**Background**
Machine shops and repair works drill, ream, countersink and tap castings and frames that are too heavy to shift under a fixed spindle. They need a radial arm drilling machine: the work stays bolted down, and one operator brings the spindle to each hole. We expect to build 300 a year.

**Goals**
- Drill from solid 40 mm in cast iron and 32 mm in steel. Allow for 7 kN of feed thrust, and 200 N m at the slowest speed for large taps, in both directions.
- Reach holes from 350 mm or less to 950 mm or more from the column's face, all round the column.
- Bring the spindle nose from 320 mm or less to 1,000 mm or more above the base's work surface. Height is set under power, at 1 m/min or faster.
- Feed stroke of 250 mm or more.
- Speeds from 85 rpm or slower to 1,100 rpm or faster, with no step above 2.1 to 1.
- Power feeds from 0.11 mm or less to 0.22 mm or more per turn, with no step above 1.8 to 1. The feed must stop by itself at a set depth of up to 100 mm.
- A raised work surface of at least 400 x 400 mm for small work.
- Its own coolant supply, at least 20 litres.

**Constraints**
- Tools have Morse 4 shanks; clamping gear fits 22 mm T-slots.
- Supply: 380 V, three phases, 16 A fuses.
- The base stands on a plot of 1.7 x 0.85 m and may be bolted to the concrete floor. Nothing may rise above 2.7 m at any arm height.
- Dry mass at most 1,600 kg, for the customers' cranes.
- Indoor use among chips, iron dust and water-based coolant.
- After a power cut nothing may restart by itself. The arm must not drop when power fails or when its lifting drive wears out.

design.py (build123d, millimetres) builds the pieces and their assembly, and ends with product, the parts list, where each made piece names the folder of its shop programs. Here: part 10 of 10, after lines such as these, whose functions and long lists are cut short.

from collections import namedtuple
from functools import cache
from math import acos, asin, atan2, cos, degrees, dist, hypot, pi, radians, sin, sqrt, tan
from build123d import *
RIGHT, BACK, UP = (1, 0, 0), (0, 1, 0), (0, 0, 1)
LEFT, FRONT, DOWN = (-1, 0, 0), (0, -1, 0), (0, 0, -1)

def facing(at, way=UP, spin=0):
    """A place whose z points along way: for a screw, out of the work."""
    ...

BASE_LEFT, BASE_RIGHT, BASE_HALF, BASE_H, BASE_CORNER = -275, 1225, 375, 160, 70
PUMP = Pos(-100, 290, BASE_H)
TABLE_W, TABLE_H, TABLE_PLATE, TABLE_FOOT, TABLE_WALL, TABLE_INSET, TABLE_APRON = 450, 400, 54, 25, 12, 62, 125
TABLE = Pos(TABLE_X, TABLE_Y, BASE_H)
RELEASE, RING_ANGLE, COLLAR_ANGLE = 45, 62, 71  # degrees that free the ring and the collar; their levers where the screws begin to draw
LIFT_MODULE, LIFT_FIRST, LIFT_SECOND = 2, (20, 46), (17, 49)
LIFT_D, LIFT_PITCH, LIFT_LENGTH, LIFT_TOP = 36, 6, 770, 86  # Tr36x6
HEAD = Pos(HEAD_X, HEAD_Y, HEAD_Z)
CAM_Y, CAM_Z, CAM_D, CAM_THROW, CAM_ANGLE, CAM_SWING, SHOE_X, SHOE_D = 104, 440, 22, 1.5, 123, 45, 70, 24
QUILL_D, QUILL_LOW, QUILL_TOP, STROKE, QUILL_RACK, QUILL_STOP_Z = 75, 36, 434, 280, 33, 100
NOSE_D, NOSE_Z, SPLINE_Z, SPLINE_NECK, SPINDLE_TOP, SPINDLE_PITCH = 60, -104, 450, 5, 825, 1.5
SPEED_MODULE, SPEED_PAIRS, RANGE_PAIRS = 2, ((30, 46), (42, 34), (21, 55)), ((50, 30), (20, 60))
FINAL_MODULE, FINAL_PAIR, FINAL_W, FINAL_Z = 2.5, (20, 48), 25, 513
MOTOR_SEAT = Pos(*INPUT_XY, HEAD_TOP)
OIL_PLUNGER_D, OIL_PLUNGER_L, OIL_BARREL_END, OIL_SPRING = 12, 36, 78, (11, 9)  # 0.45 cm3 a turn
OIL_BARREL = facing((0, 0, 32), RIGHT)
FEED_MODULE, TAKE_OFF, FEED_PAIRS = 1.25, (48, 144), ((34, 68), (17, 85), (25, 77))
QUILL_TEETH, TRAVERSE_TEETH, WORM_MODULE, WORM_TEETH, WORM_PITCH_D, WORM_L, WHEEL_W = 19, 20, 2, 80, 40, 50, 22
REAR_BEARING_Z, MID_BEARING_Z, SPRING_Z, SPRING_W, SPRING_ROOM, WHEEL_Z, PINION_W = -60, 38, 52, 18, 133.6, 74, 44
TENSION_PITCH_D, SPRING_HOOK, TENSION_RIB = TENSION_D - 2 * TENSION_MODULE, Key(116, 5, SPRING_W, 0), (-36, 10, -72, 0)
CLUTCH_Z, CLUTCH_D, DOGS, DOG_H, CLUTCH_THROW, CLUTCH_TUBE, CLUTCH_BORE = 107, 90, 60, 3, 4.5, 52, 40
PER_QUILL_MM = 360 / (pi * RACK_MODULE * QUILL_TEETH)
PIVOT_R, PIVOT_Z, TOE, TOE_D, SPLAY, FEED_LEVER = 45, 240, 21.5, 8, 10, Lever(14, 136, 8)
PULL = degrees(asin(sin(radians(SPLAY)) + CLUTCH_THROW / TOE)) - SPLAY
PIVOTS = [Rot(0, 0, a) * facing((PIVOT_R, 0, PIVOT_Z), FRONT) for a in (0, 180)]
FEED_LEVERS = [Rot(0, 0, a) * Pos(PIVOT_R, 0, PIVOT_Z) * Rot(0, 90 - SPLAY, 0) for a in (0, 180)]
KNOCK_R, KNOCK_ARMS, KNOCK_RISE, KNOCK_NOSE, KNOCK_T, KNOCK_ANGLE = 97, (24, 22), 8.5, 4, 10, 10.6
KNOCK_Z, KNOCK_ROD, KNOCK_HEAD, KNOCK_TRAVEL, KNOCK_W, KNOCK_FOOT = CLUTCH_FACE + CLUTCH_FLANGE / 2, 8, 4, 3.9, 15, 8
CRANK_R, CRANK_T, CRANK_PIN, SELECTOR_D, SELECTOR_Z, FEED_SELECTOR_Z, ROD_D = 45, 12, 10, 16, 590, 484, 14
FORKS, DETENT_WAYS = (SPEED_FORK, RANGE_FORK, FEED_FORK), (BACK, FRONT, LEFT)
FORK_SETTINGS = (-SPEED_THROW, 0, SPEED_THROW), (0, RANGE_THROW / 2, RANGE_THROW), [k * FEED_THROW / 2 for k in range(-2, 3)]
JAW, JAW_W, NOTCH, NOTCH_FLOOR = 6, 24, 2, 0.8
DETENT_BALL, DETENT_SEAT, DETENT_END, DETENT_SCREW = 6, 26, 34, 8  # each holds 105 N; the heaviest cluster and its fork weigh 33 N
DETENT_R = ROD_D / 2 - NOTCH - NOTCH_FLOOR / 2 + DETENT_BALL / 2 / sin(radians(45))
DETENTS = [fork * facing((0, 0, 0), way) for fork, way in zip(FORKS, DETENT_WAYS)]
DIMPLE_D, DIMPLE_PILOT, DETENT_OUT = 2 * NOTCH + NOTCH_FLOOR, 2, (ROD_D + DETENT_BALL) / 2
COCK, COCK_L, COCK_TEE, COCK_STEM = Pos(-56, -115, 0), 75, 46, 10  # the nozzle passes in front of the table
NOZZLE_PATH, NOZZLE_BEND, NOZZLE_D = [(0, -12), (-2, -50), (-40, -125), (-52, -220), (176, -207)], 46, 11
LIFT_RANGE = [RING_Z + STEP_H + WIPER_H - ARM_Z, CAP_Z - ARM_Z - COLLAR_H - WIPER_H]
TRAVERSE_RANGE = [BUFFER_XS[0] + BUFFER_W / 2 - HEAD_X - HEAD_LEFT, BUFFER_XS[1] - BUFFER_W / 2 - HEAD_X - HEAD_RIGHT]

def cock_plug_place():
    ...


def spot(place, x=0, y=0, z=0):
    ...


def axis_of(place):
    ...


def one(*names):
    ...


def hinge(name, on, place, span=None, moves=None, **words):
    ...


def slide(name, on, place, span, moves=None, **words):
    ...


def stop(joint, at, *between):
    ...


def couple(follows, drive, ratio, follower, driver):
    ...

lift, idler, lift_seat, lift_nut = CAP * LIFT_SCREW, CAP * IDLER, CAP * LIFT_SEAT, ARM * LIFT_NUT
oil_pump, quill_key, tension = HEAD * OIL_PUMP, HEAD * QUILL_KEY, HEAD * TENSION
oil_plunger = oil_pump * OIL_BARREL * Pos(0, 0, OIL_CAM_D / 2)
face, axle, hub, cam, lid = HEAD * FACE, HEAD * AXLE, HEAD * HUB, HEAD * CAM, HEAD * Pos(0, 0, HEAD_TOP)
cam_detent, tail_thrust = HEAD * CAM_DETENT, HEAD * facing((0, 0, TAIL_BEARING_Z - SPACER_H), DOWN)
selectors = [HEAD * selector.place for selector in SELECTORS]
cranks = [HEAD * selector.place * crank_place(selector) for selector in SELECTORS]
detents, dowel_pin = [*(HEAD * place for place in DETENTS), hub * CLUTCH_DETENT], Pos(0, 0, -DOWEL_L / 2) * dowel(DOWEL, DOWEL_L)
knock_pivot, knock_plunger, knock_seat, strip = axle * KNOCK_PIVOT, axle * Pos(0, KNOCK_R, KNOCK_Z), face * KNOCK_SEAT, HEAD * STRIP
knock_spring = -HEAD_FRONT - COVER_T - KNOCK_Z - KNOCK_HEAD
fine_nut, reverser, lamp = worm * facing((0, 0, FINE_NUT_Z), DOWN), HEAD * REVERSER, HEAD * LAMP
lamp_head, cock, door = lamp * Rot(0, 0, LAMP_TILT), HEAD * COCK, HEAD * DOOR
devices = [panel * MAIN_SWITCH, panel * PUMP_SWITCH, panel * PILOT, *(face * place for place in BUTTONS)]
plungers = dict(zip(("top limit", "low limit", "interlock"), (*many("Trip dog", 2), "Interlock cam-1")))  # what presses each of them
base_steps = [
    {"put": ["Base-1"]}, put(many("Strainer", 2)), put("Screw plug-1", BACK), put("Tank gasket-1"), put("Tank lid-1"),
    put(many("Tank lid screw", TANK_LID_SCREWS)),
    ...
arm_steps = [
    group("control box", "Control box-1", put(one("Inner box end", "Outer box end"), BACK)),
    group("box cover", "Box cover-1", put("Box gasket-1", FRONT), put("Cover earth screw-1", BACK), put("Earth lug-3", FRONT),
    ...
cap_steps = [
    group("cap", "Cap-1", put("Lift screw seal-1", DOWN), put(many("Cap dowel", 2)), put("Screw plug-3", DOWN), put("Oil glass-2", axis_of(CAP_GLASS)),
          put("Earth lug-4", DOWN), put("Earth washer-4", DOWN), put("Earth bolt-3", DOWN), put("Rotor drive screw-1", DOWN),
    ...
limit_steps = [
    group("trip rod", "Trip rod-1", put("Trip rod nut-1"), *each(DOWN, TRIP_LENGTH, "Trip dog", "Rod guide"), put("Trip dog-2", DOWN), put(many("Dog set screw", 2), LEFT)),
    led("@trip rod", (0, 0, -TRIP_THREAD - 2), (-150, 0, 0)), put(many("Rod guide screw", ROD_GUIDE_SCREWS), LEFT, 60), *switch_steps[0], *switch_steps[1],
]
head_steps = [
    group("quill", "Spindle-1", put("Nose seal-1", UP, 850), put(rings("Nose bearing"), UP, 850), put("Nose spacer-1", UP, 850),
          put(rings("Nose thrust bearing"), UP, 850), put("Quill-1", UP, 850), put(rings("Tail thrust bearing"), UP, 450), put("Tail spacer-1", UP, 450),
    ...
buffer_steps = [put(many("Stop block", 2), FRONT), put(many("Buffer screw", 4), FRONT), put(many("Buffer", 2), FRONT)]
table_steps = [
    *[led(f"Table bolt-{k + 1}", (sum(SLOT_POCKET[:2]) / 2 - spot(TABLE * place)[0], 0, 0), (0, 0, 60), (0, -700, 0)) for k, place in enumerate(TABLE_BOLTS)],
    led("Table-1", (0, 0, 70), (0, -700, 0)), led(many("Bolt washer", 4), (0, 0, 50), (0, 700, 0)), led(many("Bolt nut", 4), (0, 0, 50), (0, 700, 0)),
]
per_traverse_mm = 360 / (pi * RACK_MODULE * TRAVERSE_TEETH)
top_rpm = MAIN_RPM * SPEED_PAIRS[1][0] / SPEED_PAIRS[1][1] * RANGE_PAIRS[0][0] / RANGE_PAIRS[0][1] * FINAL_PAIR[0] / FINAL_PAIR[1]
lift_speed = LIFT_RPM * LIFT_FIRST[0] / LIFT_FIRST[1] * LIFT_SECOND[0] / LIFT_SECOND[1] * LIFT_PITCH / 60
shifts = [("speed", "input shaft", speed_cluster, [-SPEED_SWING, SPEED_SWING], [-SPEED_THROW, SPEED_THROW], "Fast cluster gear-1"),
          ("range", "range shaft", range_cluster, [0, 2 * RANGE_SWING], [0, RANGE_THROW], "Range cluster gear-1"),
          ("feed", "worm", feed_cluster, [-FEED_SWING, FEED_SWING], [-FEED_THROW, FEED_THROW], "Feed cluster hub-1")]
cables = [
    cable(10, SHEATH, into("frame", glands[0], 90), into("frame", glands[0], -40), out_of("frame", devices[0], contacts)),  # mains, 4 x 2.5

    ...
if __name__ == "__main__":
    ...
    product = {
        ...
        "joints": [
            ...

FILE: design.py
            slide("feed clutch", "feed hub", hub * Pos(0, 0, CLUTCH_Z), [-CLUTCH_THROW, 0], holds_by=["Detent ball-4", "Clutch sleeve-1"]),
            slide("clutch detent", "feed hub", detents[3], [0, NOTCH]),
            hinge("knock off lever", "head", knock_pivot, [0, KNOCK_ANGLE]), slide("knock off plunger", "head", knock_plunger, [0, KNOCK_TRAVEL]),
            *[hinge(name, "feed hub", hub * place, [0, PULL]) for name, place in zip(("right feed lever", "left feed lever"), PIVOTS)],
            *[joint for k, (name, shaft, cluster, swing, throw, _) in enumerate(shifts) for joint in (
                hinge(f"{name} selector", "head", selectors[k], swing),
                slide(f"{name} fork", "head", HEAD * FORKS[k], throw, holds_by=[f"Detent ball-{k + 1}", f"{name.title()} rod-1"]),
                slide(f"{name} cluster", shaft, Pos(*spot(cluster)), throw),
                slide(f"{name} detent", f"{name} fork", HEAD * DETENTS[k], [0, NOTCH]))],
            hinge("reverser", "head", reverser, [-30, 30], holds_by=one("Reversing switch", "Reversing switch shaft")),
            hinge("lamp", "head", lamp, [-5, 55], holds_by=one("Lamp bracket", "Lamp shade")),
            hinge("cock", "head", cock * cock_plug_place(), [0, 90], holds_by=one("Coolant cock", "Coolant cock plug")),
            *[slide(f"{name} button", "head", place, [-3, 0]) for name, place in zip(("up", "down", "start", "stop"), devices[3:])],
            hinge("main switch", "frame", devices[0], [0, 90], holds_by=one("Main switch", "Main switch knob")),
            hinge("pump switch", "frame", devices[1], [-60, 0], holds_by=one("Pump switch", "Pump switch knob")),
            hinge("pump", "frame", PUMP),
        ],
        "stops": [
            stop("lift", LIFT_RANGE[0], "Wiper ring-2", "Column sleeve-1"), stop("lift", LIFT_RANGE[1], "Wiper ring-1", "Cap-1"),
            stop("ring clamp", RELEASE, *one("Ring stop pin", "Ring nut screw")), stop("collar clamp", RELEASE, *one("Interlock pin", "Collar stop pin")),
            stop("traverse", TRAVERSE_RANGE[0], "Head housing-1", "Buffer-1"), stop("traverse", TRAVERSE_RANGE[1], "Head housing-1", "Buffer-2"),
            stop("quill", -STROKE, "Quill-1", "Quill key-1"), stop("quill", 0, "Quill-1", "Quill key-1"),
            stop("head clamp", 0, "Clamp cam-1", "Clamp shoe-1"), stop("head clamp", CAM_SWING, "Clamp lever-1", "Cam stop pin-1"),
            stop("dial screw", 0, "Dial screw-1", "Feed hub-1"),
            stop("feed clutch", -CLUTCH_THROW, "Clutch sleeve-1", "Clutch ring-1"), stop("feed clutch", 0, "Clutch sleeve-1", "Hub flange-1"),
            *[stop(f"{name} fork", FORK_SETTINGS[k][-end], f"{name.title()} fork-1", f"Rod circlip-{2 * k + 1 + end}") for k, (name, *_) in enumerate(shifts) for end in (0, 1)],
        ],
        "couples": [
            # the safety nut follows the thread without load
            *[couple("lift screw", "lift", -360 / LIFT_PITCH, "Lift screw", name) for name in ("Lift nut", "Safety nut")],
            couple("lift idler", "lift screw", -LIFT_SECOND[1] / LIFT_SECOND[0], "Idler shaft", "Lift wheel"),
            couple("lift rotor", "lift idler", -LIFT_FIRST[1] / LIFT_FIRST[0], "Lift pinion", "Idler wheel"),
            couple("handwheel", "traverse", per_traverse_mm, "Traverse pinion", "Rack"),
            couple("feed hub", "quill", -PER_QUILL_MM, "Quill pinion", "Quill"),
            couple("drive sleeve", "spindle", 1, "Drive sleeve", "Spindle"),
            couple("range shaft", "drive sleeve", -FINAL_PAIR[1] / FINAL_PAIR[0], "Final pinion", "Bull gear"),
            couple("lay shaft", "range shaft", -RANGE_PAIRS[0][1] / RANGE_PAIRS[0][0], "High range gear", "Range cluster hub"),
            couple("input shaft", "lay shaft", -SPEED_PAIRS[1][1] / SPEED_PAIRS[1][0], "Fast cluster gear", "Fast speed gear"),
            couple("main rotor", "input shaft", 1, "Main motor shaft", "Input shaft"),
            couple("feed pinions", "drive sleeve", -TAKE_OFF[0] / TAKE_OFF[1], "Take off wheel", "Take off pinion"),
            couple("worm", "feed pinions", -FEED_PAIRS[1][0] / FEED_PAIRS[1][1], "Fine feed gear", "Feed pinion shaft"),
            couple("worm wheel", "worm", -1 / WORM_TEETH, "Worm wheel", "Worm shaft"),
        ],
        "loops": [
            *[{"between": [f"{name} fork", f"{name} selector"], "type": "slot", "at": spot(cranks[k], CRANK_R, 0, -CRANK_T / 2), "axis": axis_of(cranks[k]),
               "along": (BACK, BACK, RIGHT)[k]} for k, (name, *_) in enumerate(shifts)],
            *[{"between": ["feed clutch", name], "type": "slot", "at": spot(hub * lever, z=-TOE), "axis": axis_of(hub * pivot),
               "along": axis_of(hub * facing((0, 0, 0), RIGHT))} for name, lever, pivot in zip(("right feed lever", "left feed lever"), FEED_LEVERS, PIVOTS)],
        ],
        "followers": [
            *[{"joint": name, "between": [f"Limit switch plunger-{k + 1}", cam_copy], "toward": 1} for k, (name, cam_copy) in enumerate(plungers.items())],
            *[{"joint": f"{name} cluster", "between": [gear, f"{name.title()} fork-1"], "pushed": True} for name, *_, gear in shifts],
            *[{"joint": f"{name} detent", "between": [f"Detent ball-{k + 1}", f"{name.title()} rod-1"], "toward": -1} for k, (name, *_) in enumerate(shifts)],
            {"joint": "oil plunger", "between": one("Oil pump plunger", "Oil pump cam"), "toward": -1},
            {"joint": "cam detent", "between": ["Detent ball-5", "Clamp cam-1"], "toward": -1},
            {"joint": "clutch detent", "between": ["Detent ball-4", "Clutch sleeve-1"], "toward": -1},
            {"joint": "knock off lever", "between": one("Knock off lever", "Clutch sleeve"), "toward": -1},
            {"joint": "knock off plunger", "between": one("Knock off plunger", "Knock off lever"), "toward": -1},
        ],
        "springs": [
            {"copy": "Balance spring-1", "from": ["head", spot(hub, SPRING_HOOK.shaft / 2 + 1, SPRING_HOOK.width / 2, SPRING_Z + SPRING_W / 2)],
             "to": ["feed hub", spot(hub, 13, 0.5, SPRING_Z + SPRING_W / 2)]},
            *[{"copy": f"Detent spring-{k + 1}", "from": [body, spot(detents[k], z=DETENT_SEAT)], "to": [f"{name} detent", spot(detents[k], z=DETENT_R + DETENT_BALL / 2)]}
              for k, (name, body) in enumerate((*((name, f"{name} fork") for name, *_ in shifts), ("clutch", "feed hub")))],
            {"copy": "Cam detent spring-1", "from": ["head", spot(cam_detent, z=DETENT_SEAT)], "to": ["cam detent", spot(cam_detent, z=DETENT_OUT + DETENT_BALL / 2)]},
            {"copy": "Oil pump spring-1", "from": ["head", spot(oil_pump * OIL_BARREL, z=OIL_BARREL_END)], "to": ["oil plunger", spot(oil_plunger, z=OIL_PLUNGER_L)]},
            {"copy": "Knock off spring-1", "from": ["head", spot(knock_plunger, z=KNOCK_HEAD + knock_spring)], "to": ["knock off plunger", spot(knock_plunger, z=KNOCK_HEAD)]},
        ],
        "drives": [
            {"joint": "spindle", "by": one("Main motor case", "Main motor shaft"), "rated": 15.5, "peak": 34, "speed": round(6 * top_rpm), "brake": False},
            # 32 N m on a Tr36x6 screw of efficiency 0.33, which locks itself
            {"joint": "lift", "by": one("Lift motor case", "Lift motor shaft"), "rated": 11000, "peak": 22000, "speed": round(lift_speed), "brake": False},
            {"joint": "pump", "by": one("Pump case", "Pump rotor"), "rated": 0.13, "peak": 0.28, "speed": 16800, "brake": False},
        ],
        "tools": [{"on": "Spindle-1", "at": spot(HEAD, z=NOSE_Z), "payload_kg": 5}, {"on": "Table-1", "at": spot(TABLE, z=TABLE_H), "payload_kg": 500}],
        "cables": cables,
        "order": [*base_steps, *arm_steps, *cap_steps, *limit_steps, *head_steps, *buffer_steps, *table_steps],
        "show": [
            {"move": {"ring clamp": RELEASE, "collar clamp": RELEASE, "head clamp": CAM_SWING}, "seconds": 0.5},
            {"move": {"swing": -40, "lift": 250, "traverse": 380}, "seconds": 1.5},
            {"move": {"swing": 8, "lift": -80, "traverse": 60}, "seconds": 1.5},
            {"move": {"ring clamp": 0, "collar clamp": 0, "head clamp": 0}, "seconds": 0.5},
            {"move": {"spindle": 1080, "pump": 1080, "quill": -220}, "seconds": 1.5, "steady": True},
            {"move": {"spindle": 1800, "pump": 1800, "quill": 0}, "seconds": 1, "steady": True},
        ],
        "stands": False,
        "mounted": ["Base-1"],
        "carries": [{"on": ["Table-1"], "newtons": 5000}],
        "fills": [{"in": "Head housing-1", "of": "mineral oil", "litres": 2}, {"in": "Cap-1", "of": "mineral oil", "litres": 3.8},
                  {"in": "Base-1", "of": "water", "litres": 25}],  # with 5 % of soluble oil
        "spec": {
            "size": [1730, None, 2165],
            "grams": 1450000,
            "volts": 380,
            "watts": 3030,
            "mates": [["Spindle-1", "MT4 socket", spot(HEAD, z=NOSE_Z), DOWN],
                      ["Table-1", "T-slot 22", spot(TABLE, z=TABLE_H), UP], ["Base-1", "T-slot 22", [430, 0, BASE_H], UP],
                      ["Head lid-1", "IEC 100 B5 input", spot(HEAD * MOTOR_SEAT), UP], ["Cap lid-1", "IEC 80 B5 bell", spot(lift_seat), UP]],
            "flows": [{"of": "water", "bar": 0.3, "in": spot(cock, -54, 0, -COCK_TEE), "out": spot(cock, NOZZLE_PATH[-1][0], 0, NOZZLE_PATH[-1][1] - COCK_L),
                       "open": {"cock": 0}, "shut": {"cock": 90}, "bore": 3}],
            "loads": [{"on": "Spindle-1", "newtons": 8000, "way": UP, "at": spot(HEAD, z=NOSE_Z)}],
        },
    }
